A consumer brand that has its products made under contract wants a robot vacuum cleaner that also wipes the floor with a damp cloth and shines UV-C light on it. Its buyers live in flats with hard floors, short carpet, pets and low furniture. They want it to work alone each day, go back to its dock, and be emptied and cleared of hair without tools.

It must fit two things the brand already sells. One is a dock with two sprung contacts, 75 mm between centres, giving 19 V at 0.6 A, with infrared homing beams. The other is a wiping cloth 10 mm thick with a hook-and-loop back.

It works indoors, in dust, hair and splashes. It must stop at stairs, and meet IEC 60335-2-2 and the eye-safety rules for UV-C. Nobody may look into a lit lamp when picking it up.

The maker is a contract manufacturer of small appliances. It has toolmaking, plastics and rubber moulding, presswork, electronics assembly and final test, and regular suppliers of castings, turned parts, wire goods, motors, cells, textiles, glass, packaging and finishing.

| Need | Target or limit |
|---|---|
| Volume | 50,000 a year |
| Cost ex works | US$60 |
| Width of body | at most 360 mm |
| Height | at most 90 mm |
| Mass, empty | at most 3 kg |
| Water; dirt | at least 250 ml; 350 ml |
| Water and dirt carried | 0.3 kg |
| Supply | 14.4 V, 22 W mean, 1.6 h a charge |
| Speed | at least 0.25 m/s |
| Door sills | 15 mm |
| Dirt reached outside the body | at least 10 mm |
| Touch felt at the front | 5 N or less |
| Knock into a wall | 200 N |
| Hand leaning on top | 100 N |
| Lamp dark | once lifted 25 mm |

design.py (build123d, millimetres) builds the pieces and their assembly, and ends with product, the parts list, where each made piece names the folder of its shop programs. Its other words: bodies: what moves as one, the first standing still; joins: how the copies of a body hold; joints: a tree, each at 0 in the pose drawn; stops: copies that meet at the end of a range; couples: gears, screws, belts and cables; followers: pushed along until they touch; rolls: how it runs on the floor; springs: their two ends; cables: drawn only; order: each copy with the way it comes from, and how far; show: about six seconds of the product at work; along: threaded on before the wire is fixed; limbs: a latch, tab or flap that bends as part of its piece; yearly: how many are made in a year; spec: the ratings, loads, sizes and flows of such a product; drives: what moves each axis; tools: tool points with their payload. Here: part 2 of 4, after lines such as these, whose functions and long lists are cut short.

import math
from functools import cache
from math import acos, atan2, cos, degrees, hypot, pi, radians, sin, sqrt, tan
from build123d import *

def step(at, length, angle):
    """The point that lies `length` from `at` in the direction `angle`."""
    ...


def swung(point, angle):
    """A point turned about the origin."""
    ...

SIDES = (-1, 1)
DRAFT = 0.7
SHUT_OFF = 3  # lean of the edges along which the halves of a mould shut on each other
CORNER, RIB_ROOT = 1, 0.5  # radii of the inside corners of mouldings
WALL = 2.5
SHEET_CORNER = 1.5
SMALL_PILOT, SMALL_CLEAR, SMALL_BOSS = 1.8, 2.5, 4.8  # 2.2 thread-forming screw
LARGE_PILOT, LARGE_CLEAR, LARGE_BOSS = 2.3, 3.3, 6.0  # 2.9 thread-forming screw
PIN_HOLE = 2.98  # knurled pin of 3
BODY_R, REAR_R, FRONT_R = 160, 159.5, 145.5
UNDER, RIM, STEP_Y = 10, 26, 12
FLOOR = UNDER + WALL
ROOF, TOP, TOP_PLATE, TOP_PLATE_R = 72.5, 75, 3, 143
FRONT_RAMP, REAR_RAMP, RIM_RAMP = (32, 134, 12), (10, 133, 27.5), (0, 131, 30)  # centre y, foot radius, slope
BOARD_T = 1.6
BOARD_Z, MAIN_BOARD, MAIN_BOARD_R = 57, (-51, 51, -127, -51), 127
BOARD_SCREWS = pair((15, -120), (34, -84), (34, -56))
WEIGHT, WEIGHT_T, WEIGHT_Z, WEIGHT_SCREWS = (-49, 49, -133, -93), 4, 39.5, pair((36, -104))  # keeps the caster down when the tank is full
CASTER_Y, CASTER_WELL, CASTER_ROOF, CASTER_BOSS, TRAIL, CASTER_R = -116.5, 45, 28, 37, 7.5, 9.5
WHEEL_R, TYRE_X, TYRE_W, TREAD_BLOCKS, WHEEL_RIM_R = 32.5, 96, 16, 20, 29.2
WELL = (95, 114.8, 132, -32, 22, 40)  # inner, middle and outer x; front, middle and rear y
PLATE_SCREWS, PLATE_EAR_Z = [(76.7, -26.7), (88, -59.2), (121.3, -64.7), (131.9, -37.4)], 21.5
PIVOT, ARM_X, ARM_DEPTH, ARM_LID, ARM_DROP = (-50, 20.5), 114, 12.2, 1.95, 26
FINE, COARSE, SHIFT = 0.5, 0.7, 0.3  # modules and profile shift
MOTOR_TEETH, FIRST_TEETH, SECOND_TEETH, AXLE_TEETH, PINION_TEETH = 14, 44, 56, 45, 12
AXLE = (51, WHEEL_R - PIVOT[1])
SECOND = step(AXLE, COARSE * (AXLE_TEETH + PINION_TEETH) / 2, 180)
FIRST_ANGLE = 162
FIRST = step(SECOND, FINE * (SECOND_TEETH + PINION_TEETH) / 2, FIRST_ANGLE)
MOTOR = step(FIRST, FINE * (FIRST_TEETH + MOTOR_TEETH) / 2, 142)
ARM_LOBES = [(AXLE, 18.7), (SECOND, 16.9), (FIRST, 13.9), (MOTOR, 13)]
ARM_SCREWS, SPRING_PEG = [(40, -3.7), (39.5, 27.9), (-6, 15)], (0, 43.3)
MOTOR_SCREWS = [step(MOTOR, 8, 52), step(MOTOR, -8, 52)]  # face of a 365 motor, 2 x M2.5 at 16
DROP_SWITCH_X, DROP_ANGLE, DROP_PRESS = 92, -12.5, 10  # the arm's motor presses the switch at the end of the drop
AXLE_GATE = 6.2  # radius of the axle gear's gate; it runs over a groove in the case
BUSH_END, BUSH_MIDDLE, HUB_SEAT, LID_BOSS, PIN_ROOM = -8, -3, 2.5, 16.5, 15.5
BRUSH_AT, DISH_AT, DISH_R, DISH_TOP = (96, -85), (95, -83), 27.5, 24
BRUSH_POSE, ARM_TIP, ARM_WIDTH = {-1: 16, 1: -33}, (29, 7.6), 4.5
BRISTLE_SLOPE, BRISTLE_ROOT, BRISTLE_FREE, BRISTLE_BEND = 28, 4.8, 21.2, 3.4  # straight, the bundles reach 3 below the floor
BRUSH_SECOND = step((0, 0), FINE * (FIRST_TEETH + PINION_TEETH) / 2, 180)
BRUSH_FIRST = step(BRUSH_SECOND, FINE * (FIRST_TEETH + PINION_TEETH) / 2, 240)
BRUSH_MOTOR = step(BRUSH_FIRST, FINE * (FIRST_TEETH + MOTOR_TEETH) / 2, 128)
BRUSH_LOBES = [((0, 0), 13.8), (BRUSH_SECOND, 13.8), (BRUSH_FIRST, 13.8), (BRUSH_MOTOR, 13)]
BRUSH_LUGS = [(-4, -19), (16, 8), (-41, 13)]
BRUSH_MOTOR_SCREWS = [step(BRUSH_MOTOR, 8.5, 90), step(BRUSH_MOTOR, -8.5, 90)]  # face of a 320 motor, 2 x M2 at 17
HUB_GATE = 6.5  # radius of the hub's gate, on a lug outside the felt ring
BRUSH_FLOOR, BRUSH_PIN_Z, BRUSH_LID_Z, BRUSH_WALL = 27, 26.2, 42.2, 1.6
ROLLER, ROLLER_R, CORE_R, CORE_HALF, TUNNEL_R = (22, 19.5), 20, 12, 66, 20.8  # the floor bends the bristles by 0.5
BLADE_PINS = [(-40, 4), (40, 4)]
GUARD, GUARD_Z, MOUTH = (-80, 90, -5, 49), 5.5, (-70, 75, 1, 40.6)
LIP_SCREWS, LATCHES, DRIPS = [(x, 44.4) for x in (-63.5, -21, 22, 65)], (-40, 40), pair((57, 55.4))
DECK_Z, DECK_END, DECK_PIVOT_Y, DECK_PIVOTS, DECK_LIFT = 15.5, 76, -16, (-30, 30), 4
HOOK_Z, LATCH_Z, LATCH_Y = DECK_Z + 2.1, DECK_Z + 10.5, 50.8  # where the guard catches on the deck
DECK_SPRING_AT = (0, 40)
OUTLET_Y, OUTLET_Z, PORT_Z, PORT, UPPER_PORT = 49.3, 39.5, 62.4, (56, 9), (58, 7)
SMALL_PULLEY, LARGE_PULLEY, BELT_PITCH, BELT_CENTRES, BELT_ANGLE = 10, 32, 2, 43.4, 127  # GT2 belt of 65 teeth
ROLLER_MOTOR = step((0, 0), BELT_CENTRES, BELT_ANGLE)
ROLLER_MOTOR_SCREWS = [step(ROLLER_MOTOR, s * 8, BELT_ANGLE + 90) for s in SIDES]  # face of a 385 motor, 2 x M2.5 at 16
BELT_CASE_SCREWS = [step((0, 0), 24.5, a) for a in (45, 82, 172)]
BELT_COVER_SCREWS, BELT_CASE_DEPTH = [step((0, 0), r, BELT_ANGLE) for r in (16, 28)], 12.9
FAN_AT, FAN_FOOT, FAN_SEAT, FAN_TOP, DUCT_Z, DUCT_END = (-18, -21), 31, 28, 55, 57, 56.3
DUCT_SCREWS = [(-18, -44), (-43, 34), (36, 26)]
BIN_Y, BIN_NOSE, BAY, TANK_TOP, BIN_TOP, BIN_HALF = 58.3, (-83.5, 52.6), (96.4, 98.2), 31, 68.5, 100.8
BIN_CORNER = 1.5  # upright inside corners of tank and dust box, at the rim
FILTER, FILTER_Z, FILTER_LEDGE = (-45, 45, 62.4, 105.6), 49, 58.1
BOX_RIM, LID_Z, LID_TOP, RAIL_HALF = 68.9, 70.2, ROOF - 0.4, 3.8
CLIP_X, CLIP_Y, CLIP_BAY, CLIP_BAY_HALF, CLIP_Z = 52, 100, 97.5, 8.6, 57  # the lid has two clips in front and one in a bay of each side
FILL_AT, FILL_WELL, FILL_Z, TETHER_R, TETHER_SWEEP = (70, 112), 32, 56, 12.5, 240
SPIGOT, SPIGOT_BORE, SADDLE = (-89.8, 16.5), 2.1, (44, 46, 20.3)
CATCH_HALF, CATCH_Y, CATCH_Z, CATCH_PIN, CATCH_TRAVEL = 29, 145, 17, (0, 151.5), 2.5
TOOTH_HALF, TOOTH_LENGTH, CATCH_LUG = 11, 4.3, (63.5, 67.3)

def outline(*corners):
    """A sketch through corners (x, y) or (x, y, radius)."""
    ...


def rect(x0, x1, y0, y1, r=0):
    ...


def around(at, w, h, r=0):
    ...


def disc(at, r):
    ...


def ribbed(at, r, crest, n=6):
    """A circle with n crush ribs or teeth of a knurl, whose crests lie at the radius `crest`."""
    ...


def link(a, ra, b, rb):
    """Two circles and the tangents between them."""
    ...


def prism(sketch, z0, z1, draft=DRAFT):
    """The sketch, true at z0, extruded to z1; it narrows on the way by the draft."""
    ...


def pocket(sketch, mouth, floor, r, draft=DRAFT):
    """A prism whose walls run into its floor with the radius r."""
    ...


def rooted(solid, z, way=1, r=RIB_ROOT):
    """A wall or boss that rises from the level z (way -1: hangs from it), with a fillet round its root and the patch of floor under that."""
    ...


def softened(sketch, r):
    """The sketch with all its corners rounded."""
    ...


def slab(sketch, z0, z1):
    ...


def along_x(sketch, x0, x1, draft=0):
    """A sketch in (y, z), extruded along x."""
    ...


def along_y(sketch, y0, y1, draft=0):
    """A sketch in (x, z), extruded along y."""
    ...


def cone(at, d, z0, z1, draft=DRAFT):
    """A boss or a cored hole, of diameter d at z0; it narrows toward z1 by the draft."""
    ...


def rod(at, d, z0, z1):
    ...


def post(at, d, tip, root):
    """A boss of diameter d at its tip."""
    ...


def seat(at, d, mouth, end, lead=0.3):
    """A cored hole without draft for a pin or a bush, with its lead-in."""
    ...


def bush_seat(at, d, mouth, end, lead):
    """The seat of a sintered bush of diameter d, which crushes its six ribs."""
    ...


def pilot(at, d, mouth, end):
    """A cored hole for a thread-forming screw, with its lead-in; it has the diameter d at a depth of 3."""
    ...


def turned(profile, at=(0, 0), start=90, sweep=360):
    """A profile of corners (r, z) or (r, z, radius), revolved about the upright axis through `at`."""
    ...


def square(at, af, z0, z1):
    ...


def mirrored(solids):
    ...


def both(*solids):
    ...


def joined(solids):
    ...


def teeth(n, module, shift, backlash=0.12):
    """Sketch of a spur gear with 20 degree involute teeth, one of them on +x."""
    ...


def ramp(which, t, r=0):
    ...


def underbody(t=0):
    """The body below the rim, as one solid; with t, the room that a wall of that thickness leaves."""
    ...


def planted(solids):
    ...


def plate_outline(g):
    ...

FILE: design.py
def make_main_board():
    with BuildPart() as board:
        add(slab(rect(*MAIN_BOARD[:2], MAIN_BOARD[2] - 5, MAIN_BOARD[3]) & disc((0, 0), MAIN_BOARD_R), 0, BOARD_T))
        add([rod(at, SMALL_CLEAR, 0, BOARD_T) for at in BOARD_SCREWS], mode=Mode.SUBTRACT)
    return board.part


WEIGHT_CORNER, WEIGHT_HOLES = 5, [*[(at, 4) for at in WEIGHT_SCREWS], *[(at, 6) for at in BOARD_SCREWS[:2]]]


def make_weight_plate():
    with BuildPart() as plate:
        add(slab(rect(*WEIGHT, WEIGHT_CORNER), 0, WEIGHT_T))
        add([rod(at, d, 0, WEIGHT_T) for at, d in WEIGHT_HOLES], mode=Mode.SUBTRACT)
    return plate.part


# ---------------------------------------------------------------- caster

def caster_dome(rows):
    """A skewed dome through circles (z, centre y, radius)."""
    return Solid.make_loft([Wire.make_circle(r, Plane((0, y, z))) for z, y, r in rows])


def caster_mouth(g):
    return outline((-9 - g, TRAIL - 11 - g, 2.5 + g), (9 + g, TRAIL - 11 - g, 2.5 + g), (9 + g, TRAIL + 10.3 + g, 7 + g), (-9 - g, TRAIL + 10.3 + g, 7 + g))


def make_caster_body():
    with BuildPart() as body:
        add(caster_dome([(6.5, 6.2, 13.2), (12, 3.7, 16.4), (18, 1.5, 19.1), (25, 0, 20.8)]))
        hollow = caster_dome([(12.5, 3.6, 14.6), (18, 1.5, 17.3), (25, 0, 19.1)])
        add(hollow.fillet(CORNER, hollow.faces().sort_by(Axis.Z)[0].edges()), mode=Mode.SUBTRACT)
        hood = along_x(link((TRAIL, CASTER_R), 12, (TRAIL, 0), 12.2), -12, 12) & rooted(prism(caster_mouth(1.8), 11, 22), 12.5) & caster_dome([(11, 4.2, 14.9), (18, 1.5, 18.2), (25, 0, 20)])
        add([hood.solid(), rooted(post((0, 0), 8, CASTER_ROOF - 1.2, 11), 12.5)])
        way = along_x(link((TRAIL, CASTER_R), 10.3, (TRAIL, 0), 10.5), -9.1, 9.1)
        add([(way.fillet(1.5, way.edges().filter_by(Plane.YZ)) & prism(caster_mouth(0), 6, 22)).solid(),
             seat((0, 0), 3.94, CASTER_ROOF - 1.2, 19.8), along_x(disc((TRAIL, CASTER_R), PIN_HOLE / 2), -20, 20)], mode=Mode.SUBTRACT)
    return body.part


def make_caster_roller():
    with BuildPart() as roller:
        with BuildSketch(Plane.XZ):
            with BuildLine():
                ThreePointArc((6, -8), (CASTER_R, 0), (6, 8))
                Polyline((6, 8), (5, 8), (4.8, 1.2), (3.3, 1.2), (3.1, 8.4), (1.9, 8.4), (1.56, 7.7), (1.56, -7.7), (1.9, -8.4), (3.1, -8.4), (3.3, -1.2), (4.8, -1.2), (5, -8), (6, -8))
            make_face()
        revolve(axis=Axis.Z)
    return roller.part


def make_caster_bush():
    with BuildPart() as bush:
        top = CASTER_BOSS - CASTER_ROOF
        add(turned([(2.4, -1), (5.5, -1), (5.5, 0), (3.51, 0), (3.51, top - 1.3), (3.23, top), (2.4, top), (2.06, top - 1.3), (2.06, 0)]))
        add(slab(ribbed((0, 0), 3.51, 3.74) - disc((0, 0), 3), 0, top - 1.3))
    return bush.part


STEM = dict(d=4, length=16.5, head=(8.4, 1.3), square=0, knurl=(-16, -11))
WHEEL_AXLE = dict(d=5.06, length=25.3, head=(7.5, 1.5), square=7.2, knurl=(-7, -0.5))
DRIVE_SHAFT = dict(d=5.06, length=18.5, head=(7.5, 1.5), square=4.8, knurl=(-5.2, -0.5))
SQUARE_AF, KNURL_SEAT = 3.6, 4.98
JOURNAL, BUSH_BORE = 4.98, 5.01  # ground to 5 f7, for sintered bushes ISO 2795 with a bore of 5 G7
AXLE_TAP = dict(d=1.6, depth=5.8, tap=2, tap_depth=4.6)


def headed_profile(d, length, head, square, knurl):
    """A headed pin with its shank toward -z; it is knurled where a piece is pressed on."""
    return [(0, -length), (d / 2 - 0.3, -length), (d / 2, 0.3 - length), (d / 2, 0), (head[0] / 2, 0), (head[0] / 2, head[1] - 0.3), (head[0] / 2 - 0.3, head[1]), (0, head[1])]


def journal(sizes):
    """The stretch that is ground, from the tip to the knurl."""
    return -sizes["length"], sizes["knurl"][0] - 0.5


def headed_pin(sizes):
    with BuildPart() as pin:
        add(turned(headed_profile(**sizes)))
        if sizes["square"]:
            add(slab(around((0, 0), 9, 9) - around((0, 0), SQUARE_AF, SQUARE_AF), -sizes["length"], sizes["square"] - sizes["length"]), mode=Mode.SUBTRACT)
            add(slab(disc((0, 0), 4) - disc((0, 0), JOURNAL / 2), *journal(sizes)), mode=Mode.SUBTRACT)
    return pin.part


def make_caster_stem():
    return headed_pin(STEM)


# ---------------------------------------------------------------- wheel modules

def dropped(point):
    """Where a point of the arm lies in (y, z) when the wheel hangs free."""
    y, z = swung(point, -ARM_DROP)
    return PIVOT[0] + y, PIVOT[1] + z


PIVOT_LUGS = [(104, 107.7), (128.3, 131.3)]
SWITCH_TAB_X, SWITCH_RIB_Z = DROP_SWITCH_X + 5.9, FLOOR + 2


def pivot_hole():
    mouth = PIVOT_LUGS[1][1] + 0.1
    return joined([seat(PIVOT, PIN_HOLE, mouth, PIVOT_LUGS[0][0] - 0.5, 0.4), rod(PIVOT, PIN_HOLE + 0.6, mouth, 180)]).moved(Plane.YZ.location)


def wheel_plate(side):
    (y, z), r = dropped(FIRST), ARM_LOBES[2][1]
    stop_y, (switch_y, switch_z) = WELL[3] - 2.8, DROP_SWITCH
    flip, pegs = (lambda solids: solids) if side > 0 else mirrored, [step(DROP_SWITCH, s * MICRO_PITCH / 2, DROP_ANGLE) for s in SIDES]
    with BuildPart() as plate:
        add(underbody())
        add(underbody(WALL), mode=Mode.SUBTRACT)
        lug = outline((PIVOT[0] - 4.4, UNDER), (PIVOT[0] + 4.4, UNDER), (PIVOT[0] + 3.6, PIVOT[1] + 3.6, 3.3), (PIVOT[0] - 3.6, PIVOT[1] + 3.6, 3.3))
        add(flip(planted([
            *[post(at, 7.4, PLATE_EAR_Z, UNDER) for at in PLATE_SCREWS],
            *[(along_x(lug, x0 - 1, x1 + 1) & prism(rect(x0 - 0.1, x1 + 0.1, -60, -40), UNDER, 30, 0.55)).solid() for x0, x1 in PIVOT_LUGS],
            prism(rect(WELL[1] - 0.6, 127, stop_y - 2, stop_y), z - sqrt(r * r - (y - stop_y) ** 2), UNDER, -DRAFT),  # stop at full drop
            *[prism(rect(DROP_SWITCH_X + 0.2, SWITCH_TAB_X + 0.2, y - 1.2, y + 1.2), SWITCH_RIB_Z, UNDER, -0.55) for y, _ in pegs],  # ribs under the switch's pins
            prism(rect(SWITCH_TAB_X, SWITCH_TAB_X + 1.7, switch_y - 5.5, switch_y + 5.5), switch_z + 3, UNDER, -0.55),  # tab of the drop switch
            prism(rect(SWITCH_TAB_X + 1, SWITCH_TAB_X + 4.5, switch_y - 0.8, switch_y + 0.8), switch_z, UNDER, -0.55)])))  # its gusset
        add(flip([prism(plate_outline(0), UNDER, switch_z + 5, SHUT_OFF)]), mode=Mode.INTERSECT)
        add(flip([along_x(ribbed(at, 0.98, 1.15), SWITCH_TAB_X + 1, DROP_SWITCH_X + 0.4) for at in pegs]))
        add(flip([*[cone(at, 5.1, PLATE_EAR_Z - 1.6, UNDER - 1, -DRAFT) for at in PLATE_SCREWS], *[rod(at, SMALL_CLEAR, 15, RIM) for at in PLATE_SCREWS],
                  pivot_hole()]), mode=Mode.SUBTRACT)
    return plate.part


def make_left_wheel_plate():
    return wheel_plate(-1)


def make_right_wheel_plate():
    return wheel_plate(1)


def arm_plan(inset=0):
    """Outline of the gear case and its lid."""
    shapes = [*[disc(at, r - inset) for at, r in ARM_LOBES], *[disc(at, 2.7) for at in ARM_SCREWS], link((0, 0), 3.6, (5, 17), 9), link(SPRING_PEG, 3, MOTOR, 7)]
    return shapes[0].fuse(*shapes[1:]).face()


def make_right_gear_case():
    """Motor seat, gear case and wheel guard in one; it swings as the wheel's arm."""
    with BuildPart() as case:
        add(slab(arm_plan(0.2), 0, 2))
        add([*[cone(at, 2 * r, 0, ARM_DEPTH) for at, r in ARM_LOBES], *[cone(at, 5.3, 2, ARM_DEPTH) for at in ARM_SCREWS], cone(SPRING_PEG, 3.2, 2, ARM_DEPTH + ARM_LID),
             cone((0, 0), 7, 2, ARM_DEPTH), prism(link((0, 0), 1, (2, 15), 1), 2, ARM_DEPTH), prism(link((0, 0), 1, (7, 7.5), 1), 2, ARM_DEPTH),
             cone((0, 0), 7, 0, -6), cone(AXLE, 13.2, 0, BUSH_END), rod(AXLE, 59, 0, -1.1), rod(SECOND, 4.8, 0, -2.2)])
        add(joined([pocket(disc(at, r - 1.77), ARM_DEPTH, 2, 0.8) for at, r in ARM_LOBES]), mode=Mode.SUBTRACT)
        add(turned([(AXLE_GATE - 1, 2), (AXLE_GATE + 1, 2), (AXLE_GATE + 0.8, 1.3), (AXLE_GATE - 0.8, 1.3)], AXLE), mode=Mode.SUBTRACT)
        add([rod(FIRST, 4.4, 2, 3.1), rod(SECOND, 4.4, 2, 2.5)])
        add([seat((0, 0), 3.1, ARM_DEPTH, -7, ARM_DEPTH + 3.2), rod(MOTOR, 10.1, 0, 2), *[rod(at, 2.8, 0, 2) for at in MOTOR_SCREWS],
             seat(FIRST, 1.97, 3.1, 1.05), seat(SECOND, 1.97, 2.5, -0.95), *[bush_seat(AXLE, 9, mouth, BUSH_MIDDLE, 2.1) for mouth in (2, BUSH_END)],
             *[pilot(at, SMALL_PILOT, ARM_DEPTH, 2) for at in ARM_SCREWS]], mode=Mode.SUBTRACT)
    return case.part


def make_left_gear_case():
    with BuildPart() as case:
        add(make_right_gear_case().mirror(Plane.XY))
    return case.part


def make_right_gear_lid():
    top = ARM_DEPTH + ARM_LID
    slot = link(step(FIRST, -0.15, FIRST_ANGLE), 1.015, step(FIRST, 0.15, FIRST_ANGLE), 1.015)  # takes up the scatter between the two pins
    with BuildPart() as lid:
        add(slab(arm_plan(), ARM_DEPTH, top))
        add([rod(at, 4.4, LID_BOSS, ARM_DEPTH - 0.6) for at in (FIRST, SECOND)])  # they shut the pins in, with 0.45 of room at the end
        add([rod((0, 0), 3.1, ARM_DEPTH, top), rod(SPRING_PEG, 3.1, ARM_DEPTH, top), *[seat(at, 2.03, ARM_DEPTH - 0.6, PIN_ROOM) for at in (FIRST, SECOND)],
             slab(slot, ARM_DEPTH - 0.6, PIN_ROOM), *[rod(at, SMALL_CLEAR, ARM_DEPTH, top) for at in ARM_SCREWS]], mode=Mode.SUBTRACT)
    return lid.part


def make_left_gear_lid():
    with BuildPart() as lid:
        add(make_right_gear_lid().mirror(Plane.XY))
    return lid.part


CLUSTER_H, GEAR_BORE = 8.1, 2.08


def make_first_gear():
    """Cluster gear, the same in the wheel and the brush drives"""
    with BuildPart() as gear:
        extrude(teeth(FIRST_TEETH, FINE, -SHIFT), 3)
        extrude(teeth(PINION_TEETH, FINE, SHIFT), CLUSTER_H)
        add(rod((0, 0), GEAR_BORE, 0, CLUSTER_H), mode=Mode.SUBTRACT)
    return gear.part


def make_second_gear():
    with BuildPart() as gear:
        extrude(teeth(SECOND_TEETH, FINE, -SHIFT), 3.4)
        extrude(teeth(PINION_TEETH, COARSE, SHIFT), 8.7)
        add([rod((0, 0), GEAR_BORE, 0, 8.7), turned([(3, 0), (11.3, 0), (11.1, 1.3), (3.2, 1.3)])], mode=Mode.SUBTRACT)
    return gear.part


def make_axle_gear():
    with BuildPart() as gear:
        extrude(teeth(AXLE_TEETH, COARSE, -SHIFT).moved(Location((0, 0, 0.5))), 4.6)
        add([turned([(4.6, 0.5), (12.6, 0.5), (12.4, 1.7), (4.8, 1.7)]), turned([(4.6, 5.1), (12.6, 5.1), (12.4, 3.9), (4.8, 3.9)])], mode=Mode.SUBTRACT)
        add([rod((0, 0), 8.6, 0, 1), rod((0, 0), 8.6, 5, 7.7)])
        add(seat((0, 0), KNURL_SEAT, 7.7, 0), mode=Mode.SUBTRACT)
    return gear.part


PINION_W, PINION_BACKLASH, PINION_BORE = 4.6, 0.06, 2


def make_motor_pinion():
    with BuildPart() as pinion:
        extrude(teeth(MOTOR_TEETH, FINE, SHIFT, PINION_BACKLASH / FINE), PINION_W)
        add(rod((0, 0), PINION_BORE, 0, PINION_W), mode=Mode.SUBTRACT)
    return pinion.part


def make_wheel_axle():
    """A screw in its end holds the hub on the square."""
    tip = -WHEEL_AXLE["length"]
    with BuildPart() as axle:
        add(headed_pin(WHEEL_AXLE))
        add([rod((0, 0), AXLE_TAP["tap"], tip, tip + AXLE_TAP["tap_depth"]), rod((0, 0), AXLE_TAP["d"], tip, tip + AXLE_TAP["depth"])], mode=Mode.SUBTRACT)
    return axle.part


WHEEL_RIM = [(WHEEL_RIM_R - 0.15, 0), (WHEEL_RIM_R, TYRE_W / 2), (WHEEL_RIM_R - 0.15, TYRE_W)]


def make_wheel_hub():
    """Its boss runs 0.2 from the bush, its rim 0.9 from the gear case."""
    boss = ARM_X + BUSH_END - 0.2 - TYRE_X
    with BuildPart() as hub:
        add(turned([(0, 0), *WHEEL_RIM, (WHEEL_RIM_R - 1.8, TYRE_W), (WHEEL_RIM_R - 2.1, 2, CORNER), (4.4, 2, CORNER), (4.25, boss), (0, boss)]))
        add([prism(rect(4, WHEEL_RIM_R - 1.2, -0.7, 0.7), 1.5, 7).moved(Location((0, 0, 0), (0, 0, a))) for a in range(0, 360, 60)])
        ribs = [disc(step((0, 0), SQUARE_AF / 2 + 0.33, a), 0.5) for a in range(0, 360, 90)]  # the axle's square crushes them
        add([slab((around((0, 0), SQUARE_AF - 0.02, SQUARE_AF - 0.02) & disc((0, 0), 2.48)).cut(*ribs), 0, boss), cone((0, 0), 5.7, 0, HUB_SEAT, 2)], mode=Mode.SUBTRACT)
    return hub.part


def make_tyre():
    """Two rows of staggered blocks, moulded on the hub at their running size."""
    half, pitch = TYRE_W / 2, 360 / TREAD_BLOCKS
    with BuildPart() as tyre:
        add(turned([(WHEEL_R, 0, 0.6), (WHEEL_R, TYRE_W, 0.6), *WHEEL_RIM[::-1]], start=pitch / 4))
        groove = outline((WHEEL_R - 1.6, -1.1), (WHEEL_R + 1, -1.7), (WHEEL_R + 1, 1.7), (WHEEL_R - 1.6, 1.1))
        add([slab(groove, row * half, (row + 1) * half).moved(Location((0, 0, 0), (0, 0, (k + row / 2) * pitch))) for row in (0, 1) for k in range(TREAD_BLOCKS)], mode=Mode.SUBTRACT)
    return tyre.part


# ---------------------------------------------------------------- side brushes

def brush_plan(lobes):
    shapes = [*lobes, *[link(at, 3.6, to, 5) for at, to in zip(BRUSH_LUGS, ((-6, -8), (7, 3.5), (-35, 5.5)))]]
    return shapes[0].fuse(*shapes[1:]).face()


def make_right_brush_case():
    floor = BRUSH_FLOOR + BRUSH_WALL
    with BuildPart() as case:
        add(slab(brush_plan([disc(at, r) for at, r in BRUSH_LOBES]), BRUSH_LID_Z - BRUSH_WALL, BRUSH_LID_Z))
        add([*[cone(at, 2 * r, BRUSH_LID_Z - BRUSH_WALL, BRUSH_FLOOR) for at, r in BRUSH_LOBES], rod((0, 0), 10, BRUSH_FLOOR, DISH_TOP + 0.3)])
        add([cone(at, 2 * (r - BRUSH_WALL), BRUSH_LID_Z, floor) for at, r in BRUSH_LOBES], mode=Mode.SUBTRACT)
        add([post(BRUSH_FIRST, 4.3, 32.1, floor - 0.5), *[rod(at, 4.6, BRUSH_FLOOR, BRUSH_FLOOR - 2) for at in (BRUSH_FIRST, BRUSH_SECOND)]])
        add([seat((0, 0), 6.3, floor, DISH_TOP), seat(BRUSH_FIRST, 1.96, 32.1, BRUSH_PIN_Z), seat(BRUSH_SECOND, 1.96, floor, BRUSH_PIN_Z),
             *[rod(at, LARGE_CLEAR, 38, BRUSH_LID_Z) for at in BRUSH_LUGS]], mode=Mode.SUBTRACT)
    return case.part


def make_left_brush_case():
    with BuildPart() as case:
        add(make_right_brush_case().mirror(Plane.YZ))
    return case.part


def make_right_brush_lid():
    top = BRUSH_LID_Z + BRUSH_WALL
    with BuildPart() as lid:
        add(slab(brush_plan([disc(at, r) for at, r in BRUSH_LOBES]), BRUSH_LID_Z, top))
        add([rod(BRUSH_FIRST, 4.4, BRUSH_LID_Z, 40.6), post(BRUSH_SECOND, 4.3, 37.1, BRUSH_LID_Z + 0.5), post((0, 0), 7, 37.3, BRUSH_LID_Z + 0.5)])
        add([seat(BRUSH_FIRST, 2.03, 40.6, top - 1.2), seat(BRUSH_SECOND, 2.03, 37.1, top - 1.2), seat((0, 0), 4, 37.3, BRUSH_LID_Z),
             rod(BRUSH_MOTOR, 8.6, BRUSH_LID_Z, top), *[rod(at, 2.3, BRUSH_LID_Z, top) for at in BRUSH_MOTOR_SCREWS], *[rod(at, LARGE_CLEAR, BRUSH_LID_Z, top) for at in BRUSH_LUGS]], mode=Mode.SUBTRACT)
    return lid.part


def make_left_brush_lid():
    with BuildPart() as lid:
        add(make_right_brush_lid().mirror(Plane.YZ))
    return lid.part


HUB_Z, HUB_RIM, HUB_TOP, HUB_SQUARE = 15.4, 21.2, 23.2, 4.2
HUB_LEDGE = HUB_Z + 2  # the shaft's two fingers catch under it
HUB_BARB = [(1.8, HUB_LEDGE + 0.1), (2.2, HUB_LEDGE - 0.3), (2.2, HUB_LEDGE - 0.5), (1.8, HUB_LEDGE - 1.3)]

def make_brush_gear():
    """Last gear of a brush drive, with its shaft and the split square that the hub snaps onto."""
    with BuildPart() as gear:
        extrude(teeth(FIRST_TEETH, FINE, -SHIFT).moved(Location((0, 0, 29.4))), 3.6)
        add([turned([(0, HUB_TOP), (2.7, HUB_TOP), (2.95, HUB_TOP + 0.3), (3, 25.9), (3, 28.7), (4, 28.7), (4, 30), (2.4, 30), (2.4, 33), (2.3, 37.1), (1.9, 37.1), (1.9, 40.7), (1.6, 41), (0, 41)]),
             square((0, 0), HUB_SQUARE, HUB_TOP, HUB_TOP - 3), square((0, 0), HUB_SQUARE - 0.4, HUB_TOP - 3, HUB_Z + 0.4),
             along_y(outline(*HUB_BARB, *[(-x, z) for x, z in HUB_BARB[::-1]]), -1.2, 1.2)])
        add([slab(rect(-0.7, 0.7, -3, 3), HUB_Z, HUB_TOP - 0.6), cone((0, 0), 1.8, 42, 25)], mode=Mode.SUBTRACT)  # slit between the fingers; core of the shaft
    return gear.part


def bristle_place(angle):
    """Where a bundle leaves its arm; its x points outward and down."""
    return Location((0, 0, 0), (0, 0, angle)) * Location((ARM_TIP[0], 0, ARM_TIP[1]), (0, BRISTLE_SLOPE, 0))


def make_bristles(bend=BRISTLE_BEND):
    """The bundle is straight when free; the floor bends its tip up by `bend`."""
    with BuildPart() as bundle:
        with BuildSketch(Plane.XZ):
            with BuildLine():
                Polyline((0, 0.6), (-BRISTLE_ROOT, 0.6), (-BRISTLE_ROOT, -0.6), (0, -0.6))
                for z in (0.6, -0.6):
                    TangentArc((0, z), (BRISTLE_FREE, z + bend), tangent=(1, 0)) if bend else Line((0, z), (BRISTLE_FREE, z))
                Line((BRISTLE_FREE, bend - 0.6), (BRISTLE_FREE, bend + 0.6))
            make_face()
        extrude(amount=3, both=True)
        add(slab(outline((BRISTLE_FREE, -2.2), (BRISTLE_FREE, 2.2), (0.7, 1.5), (-BRISTLE_ROOT, 1.5), (-BRISTLE_ROOT, -1.5), (0.7, -1.5)), -1, 5), mode=Mode.INTERSECT)
    return bundle.part


def brush_arm_line(r, offset):
    return r, ARM_TIP[1] + (ARM_TIP[0] - r) * tan(radians(BRISTLE_SLOPE)) + offset


ARM_BACK = [brush_arm_line(ARM_TIP[0], 1.55), brush_arm_line(13, 1.55), (10, HUB_RIM)]


def arm_piece(profile, angle, width=ARM_WIDTH, draft=0.55):
    """A profile in an arm's middle plane, as wide as the arm."""
    return (along_y(outline(*profile), -9, 9) & prism(rect(0, 70, -width / 2, width / 2), -6, 24, -draft)).solid().moved(Location((0, 0, 0), (0, 0, angle)))


def make_side_brush():
    with BuildPart() as brush:
        add(turned([(0, HUB_Z), (9, HUB_Z, 4.5), (10, HUB_RIM), (0, HUB_RIM)], start=60))
        add([arm_piece([(5, HUB_Z), (*brush_arm_line(12.5, -1.55), 8), brush_arm_line(ARM_TIP[0], -1.55), *ARM_BACK, (5, HUB_RIM)], a) for a in (0, 120, 240)])
        add(turned([(4.7, HUB_RIM), (8.3, HUB_RIM), (7.4, HUB_Z + 2.2, 1.2), (4.9, HUB_Z + 2.2)]), mode=Mode.SUBTRACT)
        add([rod((0, 0), 9.4, HUB_RIM, HUB_TOP), prism(rect(4, 8.6, -0.9, 0.9), HUB_RIM, HUB_Z + 2, -DRAFT), prism(link((4, 0), 0.9, (HUB_GATE, 0), 0.9), HUB_RIM, HUB_TOP)])
        add([square((0, 0), HUB_SQUARE + 0.1, HUB_TOP, HUB_TOP - 3), square((0, 0), HUB_SQUARE - 0.2, HUB_TOP - 3, HUB_Z + 1), rod((0, 0), 6, HUB_Z, HUB_LEDGE),
             *[make_bristles(0).solid().moved(bristle_place(a)) for a in (0, 120, 240)]], mode=Mode.SUBTRACT)
    return brush.part


FELT_RING, FAN_RING = (10.5, 5.8, 1), (36, 26, 3)  # outside, bore, thickness


def ring(d, bore, t):
    with BuildPart() as washer:
        with BuildSketch():
            Circle(d / 2)
            Circle(bore / 2, mode=Mode.SUBTRACT)
        extrude(amount=t)
    return washer.part


# ---------------------------------------------------------------- brush deck and roller

def arch(r, foot):
    """Section of a tunnel about the roller, with drafted legs."""
    return (link(ROLLER, r, (ROLLER[0], -30), r + 1) & rect(-50, 80, foot, 90)).face()


def port_sketch(z, g=0):
    return around((0, z), PORT[0] + 2 * g, PORT[1] + 2 * g, 2 + g)


def upper_port(z=PORT_Z):
    return around((0, z), *UPPER_PORT, SHEET_CORNER)


DECK_TOP = OUTLET_Z + 7.5


def deck_hump(r):
    """The arch over the bearing cap; its open end leans."""
    return (along_x(arch(r, DECK_Z), -90, -76) & prism(rect(-88.5, -70, -20, 60), DECK_Z, 40, SHUT_OFF)).solid()


def make_deck():
    """Floating tunnel over the roller, with the outlet to the bin"""
    top = DECK_TOP
    with BuildPart() as deck:
        tunnel = (along_x(arch(TUNNEL_R + 2, DECK_Z), -80, DECK_END + 2) & prism(rect(-77.6, 90, -20, 60), DECK_Z, 60)).solid()
        outlet = prism(rect(-33, 33, ROLLER[0], OUTLET_Y + 0.2, 3), DECK_Z, top, 0.55)
        add([slab(rect(GUARD[0], DECK_END, -8.5, 52), DECK_Z, DECK_Z + 2), *[rooted(wall, DECK_Z + 2, r=0.8) & slab(rect(GUARD[0], DECK_END, -8.5, 52), DECK_Z, top) for wall in (tunnel, outlet)]])
        add([deck_hump(9.5), *both(slab(rect(15, 25, 50, 56.5, 1), DECK_Z, DECK_Z + 2)),
             *[prism(rect(x - 5, x + 5, LATCH_Y - 2.1, LATCH_Y - 0.1), DECK_Z + 2, LATCH_Z - 0.1, 0.55) for x in LATCHES], cone(DECK_SPRING_AT, 5.4, top, top + 1.6, 15),
             *[prism(rect(x, x + 8, GUARD[3] + 0.1, 51.9), DECK_Z, DECK_Z - 3.5, 4) for x in (GUARD[0], DECK_END - 8)]])  # these take a knock on the guard
        for x in DECK_PIVOTS:
            cheek = link((DECK_PIVOT_Y, DECK_Z), 2.6, (-7.5, DECK_Z), 2.0)
            add([along_x(disc((DECK_PIVOT_Y, DECK_Z), 2), x - 5, x + 5), *[along_x(cheek, x + s * 3.6, x + s * 6) for s in SIDES]])
        add([(along_x(link((ROLLER[0] + y, ROLLER[1] + z), 2.4, (ROLLER[0] + y, 0), 2.9) & rect(-50, 80, DECK_Z, 90), 66, DECK_END) & prism(rect(68, 90, -20, 60), DECK_Z, 60)).solid() for y, z in BELT_CASE_SCREWS])
        bore = (along_x(arch(TUNNEL_R, DECK_Z - 1), -80, DECK_END + 1) & prism(rect(-75.6, 90, -20, 60), DECK_Z - 1, 60)).solid()
        end = bore.faces().sort_by(Axis.X)[0].edges().sort_by(Axis.Z)
        add([bore.fillet(CORNER, end[1:]), along_x(arch(7.6, DECK_Z - 1), -91, -70),
             pocket(rect(-31, 31, ROLLER[0] + 2, OUTLET_Y - 1.8, 1.5), DECK_Z - 1, top - 2, 0.8, 0.55), along_y(port_sketch(OUTLET_Z), OUTLET_Y - 4, OUTLET_Y + 1),
             *[along_x(disc((ROLLER[0] + y, ROLLER[1] + z), SMALL_PILOT / 2), DECK_END, DECK_END - 6) for y, z in BELT_CASE_SCREWS],
             *[slab(rect(x - half, x + half, *ys), DECK_Z - 1, DECK_Z + 2) for x in LATCHES for half, *ys in ((6.3, GUARD[2] - 0.15, GUARD[2] + 2.8), (LATCH_HALF + 0.4, LATCH_Y - 0.1, 53))]], mode=Mode.SUBTRACT)
    return deck.part


def make_pivot_clamp():
    with BuildPart() as clamp:
        add(slab(rect(-3.3, 3.3, -2.5, 8.9, 1), 0, 1.8))
        add(rod((0, 0), SMALL_CLEAR, 0, 1.8), mode=Mode.SUBTRACT)
    return clamp.part


def belt_hull(g):
    return link((0, 0), 14.5 + g, ROLLER_MOTOR, 13 + g)


ABOVE_GUARD = (-60, 60, DECK_Z - ROLLER[1], 80)


def make_belt_case():
    """Right end of the deck: carries motor and drive shaft"""
    roof = rect(GUARD[2] - ROLLER[0], GUARD[3] - ROLLER[0], ABOVE_GUARD[2], ABOVE_GUARD[2] + 1.8)  # with the guard's trough it shuts the belt in
    shapes = [disc((0, 0), TUNNEL_R + 2), belt_hull(0), roof, *[disc(at, 3) for at in BELT_CASE_SCREWS]]
    slot = lambda at, d: slab(link(step(at, -0.5, BELT_ANGLE), d / 2, step(at, 0.5, BELT_ANGLE), d / 2), 0, 2)  # the motor slides to tension the belt
    with BuildPart() as case:
        add(slab((shapes[0].fuse(*shapes[1:]).face() & rect(*ABOVE_GUARD)).face(), 0, 2))
        add([(prism(belt_hull(0), 2, BELT_CASE_DEPTH) & prism(rect(*ABOVE_GUARD), 2, 14)).solid(), prism(roof, 2, BELT_CASE_DEPTH)])
        add(pocket(belt_hull(-1.67), BELT_CASE_DEPTH, 2, 0.9), mode=Mode.SUBTRACT)
        add([cone((0, 0), 13.2, 0, 4.3), cone((0, 0), 13.2, 0, -3.4), *[post(at, SMALL_BOSS, BELT_CASE_DEPTH, 1) for at in BELT_COVER_SCREWS],
             turned([(TUNNEL_R - 1.1, 0), (TUNNEL_R - 0.1, 0), (TUNNEL_R - 0.3, -1.5), (TUNNEL_R - 1.1, -1.5)], start=0, sweep=180)])  # pilot in the tunnel
        add([bush_seat((0, 0), 9, 4.3, 0, 1.4), bush_seat((0, 0), 9, -3.4, 0, 0.5), slot(ROLLER_MOTOR, 10.1), *[slot(at, 2.8) for at in ROLLER_MOTOR_SCREWS],
             *[rod(at, SMALL_CLEAR, 0, 2) for at in BELT_CASE_SCREWS], *[pilot(at, SMALL_PILOT, BELT_CASE_DEPTH, 2) for at in BELT_COVER_SCREWS]], mode=Mode.SUBTRACT)
    return case.part


def make_belt_cover():
    with BuildPart() as cover:
        add(slab((belt_hull(-0.1) & rect(*ABOVE_GUARD)).face(), BELT_CASE_DEPTH, BELT_CASE_DEPTH + 1.6))
        add([rod(at, SMALL_CLEAR, BELT_CASE_DEPTH, BELT_CASE_DEPTH + 2) for at in BELT_COVER_SCREWS], mode=Mode.SUBTRACT)
    return cover.part


def pitch_radius(n):
    return n * BELT_PITCH / (2 * pi)


def pulley_sketch(n):
    """GT2 grooves; the tips lie 0.254 inside the pitch line."""
    tip = pitch_radius(n) - 0.254
    return disc((0, 0), tip).cut(*[disc(step((0, 0), tip - 0.2, 360 * (k + 0.5) / n), 0.56) for k in range(n)]).face()


def make_large_pulley():
    with BuildPart() as pulley:
        extrude(pulley_sketch(LARGE_PULLEY), 7.2)
        add(rod((0, 0), 2 * pitch_radius(LARGE_PULLEY) + 1.8, 0, 0.9))
        add([seat((0, 0), KNURL_SEAT, 5.7, 0), rod((0, 0), 8, 5.7, 7.2), turned([(4.9, 7.2), (7.5, 7.2), (7.3, 2.2), (5.1, 2.2)])], mode=Mode.SUBTRACT)
    return pulley.part


def make_small_pulley():
    with BuildPart() as pulley:
        extrude(pulley_sketch(SMALL_PULLEY), 7.6)
        add(rod((0, 0), 2 * pitch_radius(SMALL_PULLEY) + 2, 6.7, 7.6))
        add(seat((0, 0), 2.26, 0, 7.6), mode=Mode.SUBTRACT)
    return pulley.part


def make_drive_shaft():
    return headed_pin(DRIVE_SHAFT)


def chevron(w, length):
    """Plan of a bristle row: a V that leads dirt to the middle."""
    return outline((-length, -4 - w), (0, 4 - w), (length, -4 - w), (length, -4 + w), (0, 4 + w), (-length, -4 + w))


BLADE, BLADE_T, BLADE_HOLE, ROW_FOOT = (120, 2 * ROLLER[1]), 1, 3.2, 8.6


def half_core():
    return (along_x(disc((0, 0), CORE_R), -CORE_HALF - 1, CORE_HALF + 1) & prism(around((0, 0), 2 * CORE_HALF, 40), 0, 20, SHUT_OFF)).solid()


def make_roller_half():
    with BuildPart() as half:
        add(half_core())
        add((along_x(disc((0, 0), CORE_R - 2), -70, 70) - prism(chevron(2.6, 61), ROW_FOOT - 1.6, 14, -1)).solids(), mode=Mode.SUBTRACT)
        add([prism(chevron(1, 59), ROW_FOOT, 13, -0.55), slab(around((0, 0), BLADE[0] + 0.4, 40), 0, BLADE_T / 2 - 0.05)], mode=Mode.SUBTRACT)
        add([post(at, BLADE_HOLE - 0.2, -2, 10.2) for at in BLADE_PINS])
    return half.part


def make_bristle_row():
    with BuildPart() as row:
        add((slab(chevron(1, 58.8), ROW_FOOT, 21) & along_x(disc((0, 0), ROLLER_R), -70, 70)).solid())
    return row.part


BLADE_HOLES = [(x, s * y) for x, y in BLADE_PINS for s in SIDES]


def make_roller_blade():
    with BuildPart() as blade:
        with BuildSketch():
            RectangleRounded(*BLADE, SHEET_CORNER)
            with Locations(*BLADE_HOLES):
                Circle(BLADE_HOLE / 2, mode=Mode.SUBTRACT)
        extrude(amount=BLADE_T)
    return blade.part


def roller_cap(boss_from, boss_to, boss_d):
    """A cup that holds the two halves together; its floor stands on z = 0."""
    return turned([(0, boss_from), (boss_d / 2 - 0.1, boss_from), (boss_d / 2, 0), (CORE_R + 0.03, 0), (CORE_R + 0.03, -2.9), (CORE_R + 0.4, -4.5), (CORE_R + 1.5, -4.5), (CORE_R + 1.6, 2),
                   (boss_d / 2, 2), (boss_d / 2 - 0.1, boss_to), (0, boss_to)])


def make_drive_cap():
    with BuildPart() as cap:
        add(roller_cap(-1, 6.2, 9))
        add(slab(around((0, 0), SQUARE_AF + 0.2, SQUARE_AF + 0.2), 6.2, 3.3), mode=Mode.SUBTRACT)
        add(prism(around((0, 0), SQUARE_AF + 0.2, SQUARE_AF + 0.2), 3.3, 1), mode=Mode.SUBTRACT)
    return cap.part


def make_idle_cap():
    with BuildPart() as cap:
        add(roller_cap(-4, 3.5, 7))
        add(seat((0, 0), PIN_HOLE, 3.5, -2.5), mode=Mode.SUBTRACT)
    return cap.part


def make_bearing_cap():
    """Comes out with the roller; the guard holds it in the deck."""
    with BuildPart() as cap:
        add(turned([(0, 12.8), (7.35, 12.8, 1), (7.5, 0), (5.9, 0), (5.75, 10.8), (4.6, 10.8), (4.45, 0), (2.1, 0), (1.85, 10.8), (0, 10.8)]))
        add(bush_seat((0, 0), 6, 0, 6, 1), mode=Mode.SUBTRACT)
    return cap.part


def guard_side(t):
    return outline((-20, UNDER + t + 4.5), (10, GUARD_Z + t, 20), (60, GUARD_Z + t), (60, 30), (-20, 30))


LIP_SEAT, GUARD_TOP = GUARD_Z + 3.7, DECK_Z - 0.1


def guard_body():
    return (prism(rect(*GUARD, 1), GUARD_TOP, 0, 1) & along_x(guard_side(0), -95, 95)).solid()


TAB_Z, TAB_TOP, TAB_END, LATCH_HALF = GUARD_Z + 0.3, GUARD_Z + 1.7, 56.5, 6.5


def latch_room(x):
    """Plan of a rear latch; it is widest at the guard's top."""
    plan = rect(x - LATCH_HALF, x + LATCH_HALF, GUARD[3] - 1, 60)
    return joined([prism(plan, GUARD_TOP, TAB_Z, SHUT_OFF), prism(plan, GUARD_TOP, 32, 0.55)])


def latch_slits():
    """They free the strip of the rear wall on which a latch rocks."""
    return [prism(around((x + s * (LATCH_HALF + 0.6), GUARD[3] - 0.6), 1.2, 3.2), LIP_SEAT, GUARD_TOP + 1, -SHUT_OFF) for x in LATCHES for s in SIDES]


def guard_latch(x):
    y, top = LATCH_Y, GUARD_TOP
    lever = outline((y + 0.1, TAB_Z), (TAB_END, TAB_Z), (TAB_END, TAB_TOP), (y + 1.5, TAB_TOP), (y + 1.4, top), (y + 1.25, LATCH_Z + 2.6), (y + 0.15, LATCH_Z + 2.6), (y, top))
    barb = outline((y + 0.5, LATCH_Z), (y + 0.5, LATCH_Z + 2.6), (y + 0.15, LATCH_Z + 2.6), (y - 0.9, LATCH_Z + 0.5), (y - 0.9, LATCH_Z))
    return [(along_x(lever, x - 7, x + 7) & latch_room(x)).solid(), along_x(barb, x - 2.5, x + 2.5),
            *[slab(rect(x + s * 3.1, x + s * 6.1, GUARD[3] - 1, y + 1), top - 1.3, top) for s in SIDES]]


def make_guard():
    x0, x1, y0, y1 = GUARD
    top = GUARD_TOP
    hump = lambda t: (along_x(disc(ROLLER, 13 - t), -95, x0 + 3) & prism(rect(-89 + t, 0, 11.8 + t, 32.2 - t, 2), top, 0, 1)).solid()
    with BuildPart() as guard:
        add([guard_body(), hump(0)])
        for ends in ((x0 + 1.6, DECK_END - 0.6), (DECK_END + 1, x1 - 1.5)):  # one trough for the roller, one for the belt
            hollow = (prism(rect(*ends, y0 + 1.6, y1 - 1.6), top, 0, 1) & along_x(guard_side(2), -95, 95)).solid()
            add(hollow.fillet(0.8, hollow.edges() - hollow.faces().sort_by(Axis.Z)[-1].edges()), mode=Mode.SUBTRACT)
        add([hump(1.6), along_x(link(ROLLER, 6.75, (ROLLER[0], 40), 7.2), 70, 85)], mode=Mode.SUBTRACT)
        add([prism(rect(MOUTH[0] - 1, MOUTH[1] - 1, MOUTH[3], y1 - 1), GUARD_Z + 1, LIP_SEAT),  # seat of the floor lip
             prism(rect(-78, -76, 15, 29), GUARD_Z + 1, ROLLER[1] - 7.5), (prism(rect(-85, -83.2, 14, 30), GUARD_Z, top) & hump(0.8)).solid()])  # under and behind the bearing cap
        add([slab(rect(*MOUTH, 1), 0, 14), *[s for at in LIP_SCREWS for s in (rod(at, 4.6, GUARD_Z, GUARD_Z + 2.1), rod(at, SMALL_CLEAR, GUARD_Z, 12))], *latch_slits()], mode=Mode.SUBTRACT)
        # two square hooks in front; behind, two square latches that rock on their webs when their tabs are pinched
        hook = [(y0 + 1.55, top), (y0, top), (y0, HOOK_Z), (y0 - 0.85, HOOK_Z), (y0 - 0.85, HOOK_Z + 0.5), (y0 + 0.3, HOOK_Z + 2.5), (y0 + 1.4, HOOK_Z + 2.5)]
        add([(along_x(outline(*hook), x - 7, x + 7) & prism(rect(x - 5.85, x + 5.85, -20, 60), top, 30, 1)).solid() for x in LATCHES])
        add([piece for x in LATCHES for piece in guard_latch(x)])
    return guard.part


LIP_FACE, LIP_ENDS = [(MOUTH[3] - 0.7, LIP_SEAT + 1), (MOUTH[3] - 3.4, 0.5)], (MOUTH[0] + 1.5, MOUTH[1] - 3)


def lip_length():
    """The blade's ends lean."""
    return prism(rect(*LIP_ENDS, 0, 60), LIP_SEAT + 1, 0, SHUT_OFF)


def make_floor_lip():
    """Rubber blade behind the roller."""
    section = outline((47.2, LIP_SEAT), (47.2, LIP_SEAT + 1), *LIP_FACE, (MOUTH[3] - 2.4, 0.5), (MOUTH[3], LIP_SEAT))
    with BuildPart() as lip:
        add(along_x(section, *GUARD[:2]) & lip_length())
        add([slab(link(at, 2.3, step(at, 5, 90), 2.3), LIP_SEAT, LIP_SEAT + 1) for at in LIP_SCREWS], mode=Mode.SUBTRACT)
    return lip.part


LIP_BAR_Z = LIP_SEAT + 0.82


def make_lip_bar():
    """Its collars stand on the guard, so that the screws squeeze the rubber by 18% and no more."""
    with BuildPart() as bar:
        add(slab(rect(*LIP_ENDS, 41.9, 46.2, 1), LIP_BAR_Z, LIP_BAR_Z + 2))
        add([s for at in LIP_SCREWS for s in (post(at, 4.6, LIP_SEAT + 5.8, LIP_BAR_Z), rod(at, 4.5, LIP_SEAT, LIP_BAR_Z))])
        add([pilot(at, SMALL_PILOT, LIP_SEAT, LIP_SEAT + 6) for at in LIP_SCREWS], mode=Mode.SUBTRACT)
    return bar.part


# ---------------------------------------------------------------- air way and rear module

GASKET_T, PORT_SEAL, DUCT_SEAL_T = 13.4, (64, 13, 3), 2


def make_port_gasket():
    """Soft foam, 3 kPa at its squeeze of 30%: it follows the floating deck and presses on the bin"""
    with BuildPart() as gasket:
        add(prism(port_sketch(0, 4), 0, GASKET_T, 1))
        add(prism(port_sketch(0), 0, GASKET_T, -1), mode=Mode.SUBTRACT)
    return gasket.part


def make_port_seal():
    """Foam frame on each side of the bin's upper port"""
    with BuildPart() as seal:
        add(pad(*PORT_SEAL))
        add(slab(upper_port(0), 0, PORT_SEAL[2]), mode=Mode.SUBTRACT)
    return seal.part


def duct_corners(g):
    x, y = FAN_AT
    return [(x - 19 - g, y - 19 - g, 17 + g), (x + 17 + g, y - 19 - g, 15 + g), (12 + g, 16 - g / 2, 20), (35 + g, 36 - g / 2, 8 + g), (35 + g, DUCT_END + g, 3 + g), (-37 - g, DUCT_END + g, 3 + g)]


def make_duct_seal():
    """Foam sheet under the roof, which closes the duct"""
    with BuildPart() as seal:
        add(slab(outline(*duct_corners(0.8)), 0, DUCT_SEAL_T))
    return seal.part


def make_fan_duct():
    """Tray from the filter port to the fan's eye"""
    floor, rim = DUCT_Z + 1.8, ROOF - 0.65 * DUCT_SEAL_T
    y, z = swung((OUTLET_Y - DECK_PIVOT_Y, DECK_TOP - DECK_Z), DECK_LIFT)
    with BuildPart() as duct:
        add([prism(outline(*duct_corners(0)), DUCT_Z, rim), *[slab(link(at, 3.2, to, 4), DUCT_Z, floor) for at, to in zip(DUCT_SCREWS, ((-18, -38), (-35, 34), (28, 35)))],
             slab(rect(-PORT_SEAL[0] / 2, PORT_SEAL[0] / 2, DUCT_END - 1.8, DUCT_END), DUCT_Z, DUCT_Z - 1.5),
             *both(prism(rect(10, 12, OUTLET_Y - 9, OUTLET_Y - 1), DUCT_Z, DECK_Z + z))])  # stops of the floating deck
        add(cone(DECK_SPRING_AT, 5.4, DUCT_Z, DUCT_Z - 1.6, 15))
        add([pocket(outline(*duct_corners(-1.75)), rim, floor, 0.9), rod(FAN_AT, FAN_RING[1], DUCT_Z, floor), along_y(upper_port(), DUCT_END - 3, DUCT_END + 1),
             *[rod(at, SMALL_CLEAR, DUCT_Z, floor) for at in DUCT_SCREWS]], mode=Mode.SUBTRACT)
    return duct.part


SOCKET_Y = BIN_NOSE[1] - 0.4


def bin_outline(front_half, rear_half, r, t=0):
    """Plan of the rear module, with the nose on the left and the notch for the catch; t further in."""
    shape = outline((-front_half + t, BIN_NOSE[1] + t), (BIN_NOSE[0] - t, BIN_NOSE[1] + t), (BIN_NOSE[0] - t, BIN_Y + t), (front_half - t, BIN_Y + t), (rear_half - t, 126), (rear_half - t, 170),
                    (CATCH_HALF + t, 170), (CATCH_HALF + t, CATCH_Y - t), (-CATCH_HALF - t, CATCH_Y - t), (-CATCH_HALF - t, 170), (-rear_half + t, 170), (-rear_half + t, 126))
    return (shape & disc((0, 0), r - t)).face()


def tank_outline(t):
    return bin_outline(BAY[0] - 0.2, BAY[1] - 0.2, REAR_R - 0.8, t)


def tank_band(outer, inner):
    """A strip that follows the inside of the tank's wall."""
    return softened(tank_outline(outer), BIN_CORNER) - softened(tank_outline(inner), BIN_CORNER)


def box_corners(t, cut=False):
    """Plan of the dust box, with a bay in each side for the lid's clip; t further in. With `cut`, the rear arcs are its own corners."""
    half, bay, notch, r = BIN_HALF - t, CLIP_BAY - t, CATCH_HALF + t, REAR_R - 0.5 - t
    ends = [degrees(acos(x / r)) for x in (half, notch)]
    apex = step((0, 0), r / cos(radians(ends[1] - ends[0]) / 2), sum(ends) / 2)
    rear = [step((0, 0), r, ends[0]), (*apex, r - 4), step((0, 0), r, ends[1])] if cut else [(half, 170), (notch, 170)]
    y0, y1 = CLIP_Y - CLIP_BAY_HALF - t, CLIP_Y + CLIP_BAY_HALF + t
    side = [(half, y0), (bay, y0), (bay, y1), (half, y1), *rear, (notch, CATCH_Y - t)]
    return [(-half, BIN_NOSE[1] + t), (BIN_NOSE[0] - t, BIN_NOSE[1] + t), (BIN_NOSE[0] - t, BIN_Y + t), (half, BIN_Y + t), *side, *[(-c[0], *c[1:]) for c in side[::-1]]]


def box_outline(t):
    return (outline(*box_corners(t)) & disc((0, 0), REAR_R - 0.5 - t)).face()


def energy_director():
    """Ridge on the tank's rim, which the ultrasonic weld melts down"""
    return (prism(tank_outline(0.7), TANK_TOP, TANK_TOP + 0.4, 30) - prism(tank_outline(1.3), TANK_TOP, TANK_TOP + 0.4, -30)).solid()


def tank_shell():
    """Lower half of the rear module: 280 ml of water.

    The mop pad is an accessory, 10 thick, that hook-and-loop tape holds under the tank and the drip outlets; it is left off
    """
    with BuildPart() as tank:
        add((prism(tank_outline(0), TANK_TOP, 5, 0.55) & ramp(REAR_RAMP, 0)).solid())
        hollow = (prism(softened(tank_outline(2), BIN_CORNER), TANK_TOP, 5, 0.55) & ramp(REAR_RAMP, 2, CORNER)).solid()
        feet = [e for wall in hollow.faces() if abs(wall.normal_at().Z) < 0.5 for e in wall.edges() if e.bounding_box().max.Z < TANK_TOP - 1]
        add(hollow.fillet(CORNER, feet), mode=Mode.SUBTRACT)
        add([prism(around((x, 98), 1.8, 44, 0.6), UNDER + 1, TANK_TOP - 1, 0.55) for x in (-45, 0, 45)])  # baffles
        fillet(tank.edges(Select.NEW), RIB_ROOT)
        add([prism(rect(-10, 10, CATCH_Y - 1, CATCH_PIN[1] + 3.5, 1), TANK_TOP, TANK_TOP - 4),
             along_y(disc(SPIGOT, 2.3), BIN_NOSE[1] + 1, BIN_NOSE[1] - 6, 1.5)])
        add([seat(CATCH_PIN, PIN_HOLE, TANK_TOP - 4, TANK_TOP), along_y(disc(SPIGOT, SPIGOT_BORE / 2), BIN_NOSE[1] - 7, BIN_NOSE[1] + 4),
             prism(rect(SPIGOT[0] - 1.5, SPIGOT[0] + 1.5, INTAKE_Y + 1.4, INTAKE_Y + 8, 1), UNDER + 3, UNDER + 1.2)], mode=Mode.SUBTRACT)  # hollow under the water intake
    return tank.part


def make_tank():
    """As welded: the melt of the ridge has run into the gap beside the box's tongue."""
    with BuildPart() as tank:
        add([tank_shell(), slab(tank_band(1.9, 2.1), TANK_TOP, TANK_TOP - 1.1)])
    return tank.part


INTAKE_Y = BIN_NOSE[1] + 3.36  # the tank valve lies between the intake and the wall


def make_water_intake():
    """Stands on the tank's floor behind the valve; water enters under its rear wall, 1 above the floor"""
    (x, z), y, floor = SPIGOT, INTAKE_Y, UNDER + 2
    with BuildPart() as intake:
        add((along_y(rect(x - 2.8, x + 2.8, UNDER, z + 3), y, y + 4.8, DRAFT) & slab(rect(x - 5, x + 5, y - 1, y + 9), floor, 30)).solid())
        add([prism(rect(x - 1.6, x + 1.6, y + 1.2, y + 3.6), floor - 1, z + 1.6, 0.55), slab(rect(x - 1.5, x + 1.5, y + 3, y + 6), floor - 1, floor + 1),
             along_y(disc(SPIGOT, SPIGOT_BORE / 2), y - 1, y + 2)], mode=Mode.SUBTRACT)
    return intake.part


# Each clip of the lid lies on the box's wall, its x pointing outward
CLIPS = [*[Location((s * CLIP_X, BIN_Y, 0), (0, 0, -90)) for s in SIDES], *[Location((s * CLIP_BAY, CLIP_Y, 0), (0, 0, 90 - s * 90)) for s in SIDES]]
CLIP_FOOT, TETHER_STUD = CLIP_Z - 3.4, step((0, 0), TETHER_R, TETHER_SWEEP)
CLIP_TAB = (3.1, CLIP_FOOT + 1.3)  # upper edge of the thumb tab


def catch_lug(z0, z1):
    return prism(rect(-5, 5, CATCH_Y - 1, CATCH_PIN[1] + 2.9, 1), z0, z1)


def make_dust_box():
    """Upper half of the rear module; its floor is welded on the tank. The water filler lies in a well of its own, walled off from the dust"""
    floor, (x0, x1, y0, y1), r = TANK_TOP + 2, FILTER, FILL_WELL / 2
    plan = box_outline(0)
    with BuildPart() as box:
        add(prism(plan.fillet_2d(0.8, [v for v in plan.vertices() if hypot(v.X, v.Y) < REAR_R - 1]), BOX_RIM, TANK_TOP, 0.55))  # the rear face keeps its sharp seams
        add(catch_lug(*CATCH_LUG[::-1]))
        add([prism(rect(-1, 0.85, -3.3, 3.3), BOX_RIM, CLIP_Z, 0.55).moved(place) for place in CLIPS])
        add(pocket(softened(box_outline(2), BIN_CORNER), BOX_RIM, floor, RIB_ROOT, 0.55), mode=Mode.SUBTRACT)
        add(slab(tank_band(2.15, 3.6), TANK_TOP, TANK_TOP - 1.5))  # tongue that locates it
        steps = [*[s for y in (y0 + 8, y1 - 8) for s in both(prism(around((x1 - 1, y), 10, 1.6), floor - 1, FILTER_Z, 0.55), prism(around((x1 + 2.1, y), 3.4, 1.3), FILTER_Z, FILTER_Z + 3))],
                 *both(prism(around((28, y1), 2.1, 10), floor - 1, FILTER_Z, 0.55), prism(around((28, y1 + 2.25), 1.6, 4.5), FILTER_Z, PORT_Z + 2, 0.55))]  # these back the frame against its seal
        add(post(FILL_AT, FILL_WELL + 4, BOX_RIM, floor - 1))
        fillet(box.edges(Select.NEW), RIB_ROOT)
        add(steps)
        add([pocket(disc(FILL_AT, r), BOX_RIM, FILL_Z, CORNER), cone(FILL_AT, 13.8, FILL_Z, FILL_Z - 7, 0.55), rod(step(FILL_AT, TETHER_R, TETHER_SWEEP), 2.8, FILL_Z, FILL_Z - 3),
             turned([(0, TANK_TOP), (r + 0.35, TANK_TOP), (r + 0.1, FILL_Z - 2, CORNER), (8.6, FILL_Z - 2, CORNER), (8.5, FILL_Z - 6), (0, FILL_Z - 6)], FILL_AT)], mode=Mode.SUBTRACT)
        add([along_y(port_sketch(OUTLET_Z + 1, -0.5), BIN_Y - 1, BIN_Y + 3), along_y(upper_port(), BIN_Y - 1, BIN_Y + 3), seat(CATCH_PIN, 3.15, *CATCH_LUG, 0.5)], mode=Mode.SUBTRACT)
    return box.part


def clip_plan():
    """A clip narrows from the lid toward its foot."""
    plan = rect(-3, 8, -7.9, 7.9)
    return joined([prism(plan, LID_Z, CLIP_FOOT, SHUT_OFF), prism(plan, LID_Z, LID_TOP)])


def clip_window():
    """It widens upward, and notches the lid's edge."""
    return prism(rect(0.2, 2.2, -3.5, 3.5), CLIP_Z - 0.05, LID_TOP, -SHUT_OFF)


def lid_clip():
    """A springy loop with a thumb tab; its bar snaps 0.5 under a rib of the box."""
    loop = outline((-0.5, LID_TOP), (-0.5, LID_Z), (0.1, LID_Z), (0.25, CLIP_Z - 1), (1.3, CLIP_FOOT), (CLIP_TAB[0], CLIP_FOOT), CLIP_TAB, (1.65, CLIP_FOOT + 2), (1.45, LID_TOP))
    return (along_y(loop, -9, 9) & clip_plan()).solid()


def make_bin_lid():
    """Clips down on its gasket; its rail leads the module straight in the roof's groove"""
    bevel = turned([(0, 60), (163, 60), (163, LID_TOP - 3.3), (157, LID_TOP), (0, LID_TOP)], start=-90)
    rail = outline((-0.8, BIN_Y + 2), (0.8, BIN_Y + 2), (RAIL_HALF, BIN_Y + 10), (RAIL_HALF, CATCH_Y - 2), (-RAIL_HALF, CATCH_Y - 2), (-RAIL_HALF, BIN_Y + 10))
    with BuildPart() as lid:
        add((prism(box_outline(0), LID_Z, LID_TOP) & bevel).solid())
        rib = (box_outline(LID_GASKET[0] + 0.1) - box_outline(LID_GASKET[0] + 1.5) - rect(FILTER[0] - 2, FILTER[1] + 2, 0, 100)).face()
        add([slab(rib, LID_Z, LID_Z - 2.9), slab(rail, LID_TOP, ROOF + 0.9), *[lid_clip().moved(place) for place in CLIPS]])
        add([rod(FILL_AT, FILL_WELL - 1, LID_Z, LID_TOP), *[clip_window().moved(place) for place in CLIPS]], mode=Mode.SUBTRACT)
    return lid.part


LID_GASKET, FILLER_SEAL = (3.1, 2), (FILL_WELL + 5.4, FILL_WELL - 1, 2)  # width and thickness; outside, bore and thickness


def make_lid_gasket():
    """Foam frame under the lid, squeezed by 35%"""
    with BuildPart() as gasket:
        add(slab(outline(*box_corners(0, True)) - outline(*box_corners(LID_GASKET[0], True)), 0, LID_GASKET[1]))
    return gasket.part


def make_filler_seal():
    return ring(*FILLER_SEAL)


def make_tank_plug():
    """With a tab to pull it by, a tether, and the seat of the valve that lets air in"""
    with BuildPart() as plug:
        add(turned([(0.7, 1.9), (8.9, 1.9, 0.5), (9, 0), (7.25, 0), (7.2, -4), (6.4, -6), (5.2, -6), (5, -1.6), (2.85, -1.6), (2.85, 0), (0.7, 0)]))
        add(along_y(outline((-6, 1), (6, 1), (5.7, 15, 4), (-5.7, 15, 4)), 1.4, 3.8))
        add([turned([(TETHER_R - 1.2, 0), (TETHER_R + 1.2, 0), (TETHER_R + 1.2, 1.2), (TETHER_R - 1.2, 1.2)], start=0, sweep=TETHER_SWEEP), slab(link((8, 0), 1.4, (TETHER_R, 0), 1.4), 0, 1.2),
             turned([(0, 1.2), (2.5, 1.2), (2.5, 0), (1.6, 0), (1.6, -3), (1, -4.5), (0, -4.5)], TETHER_STUD)])
    return plug.part
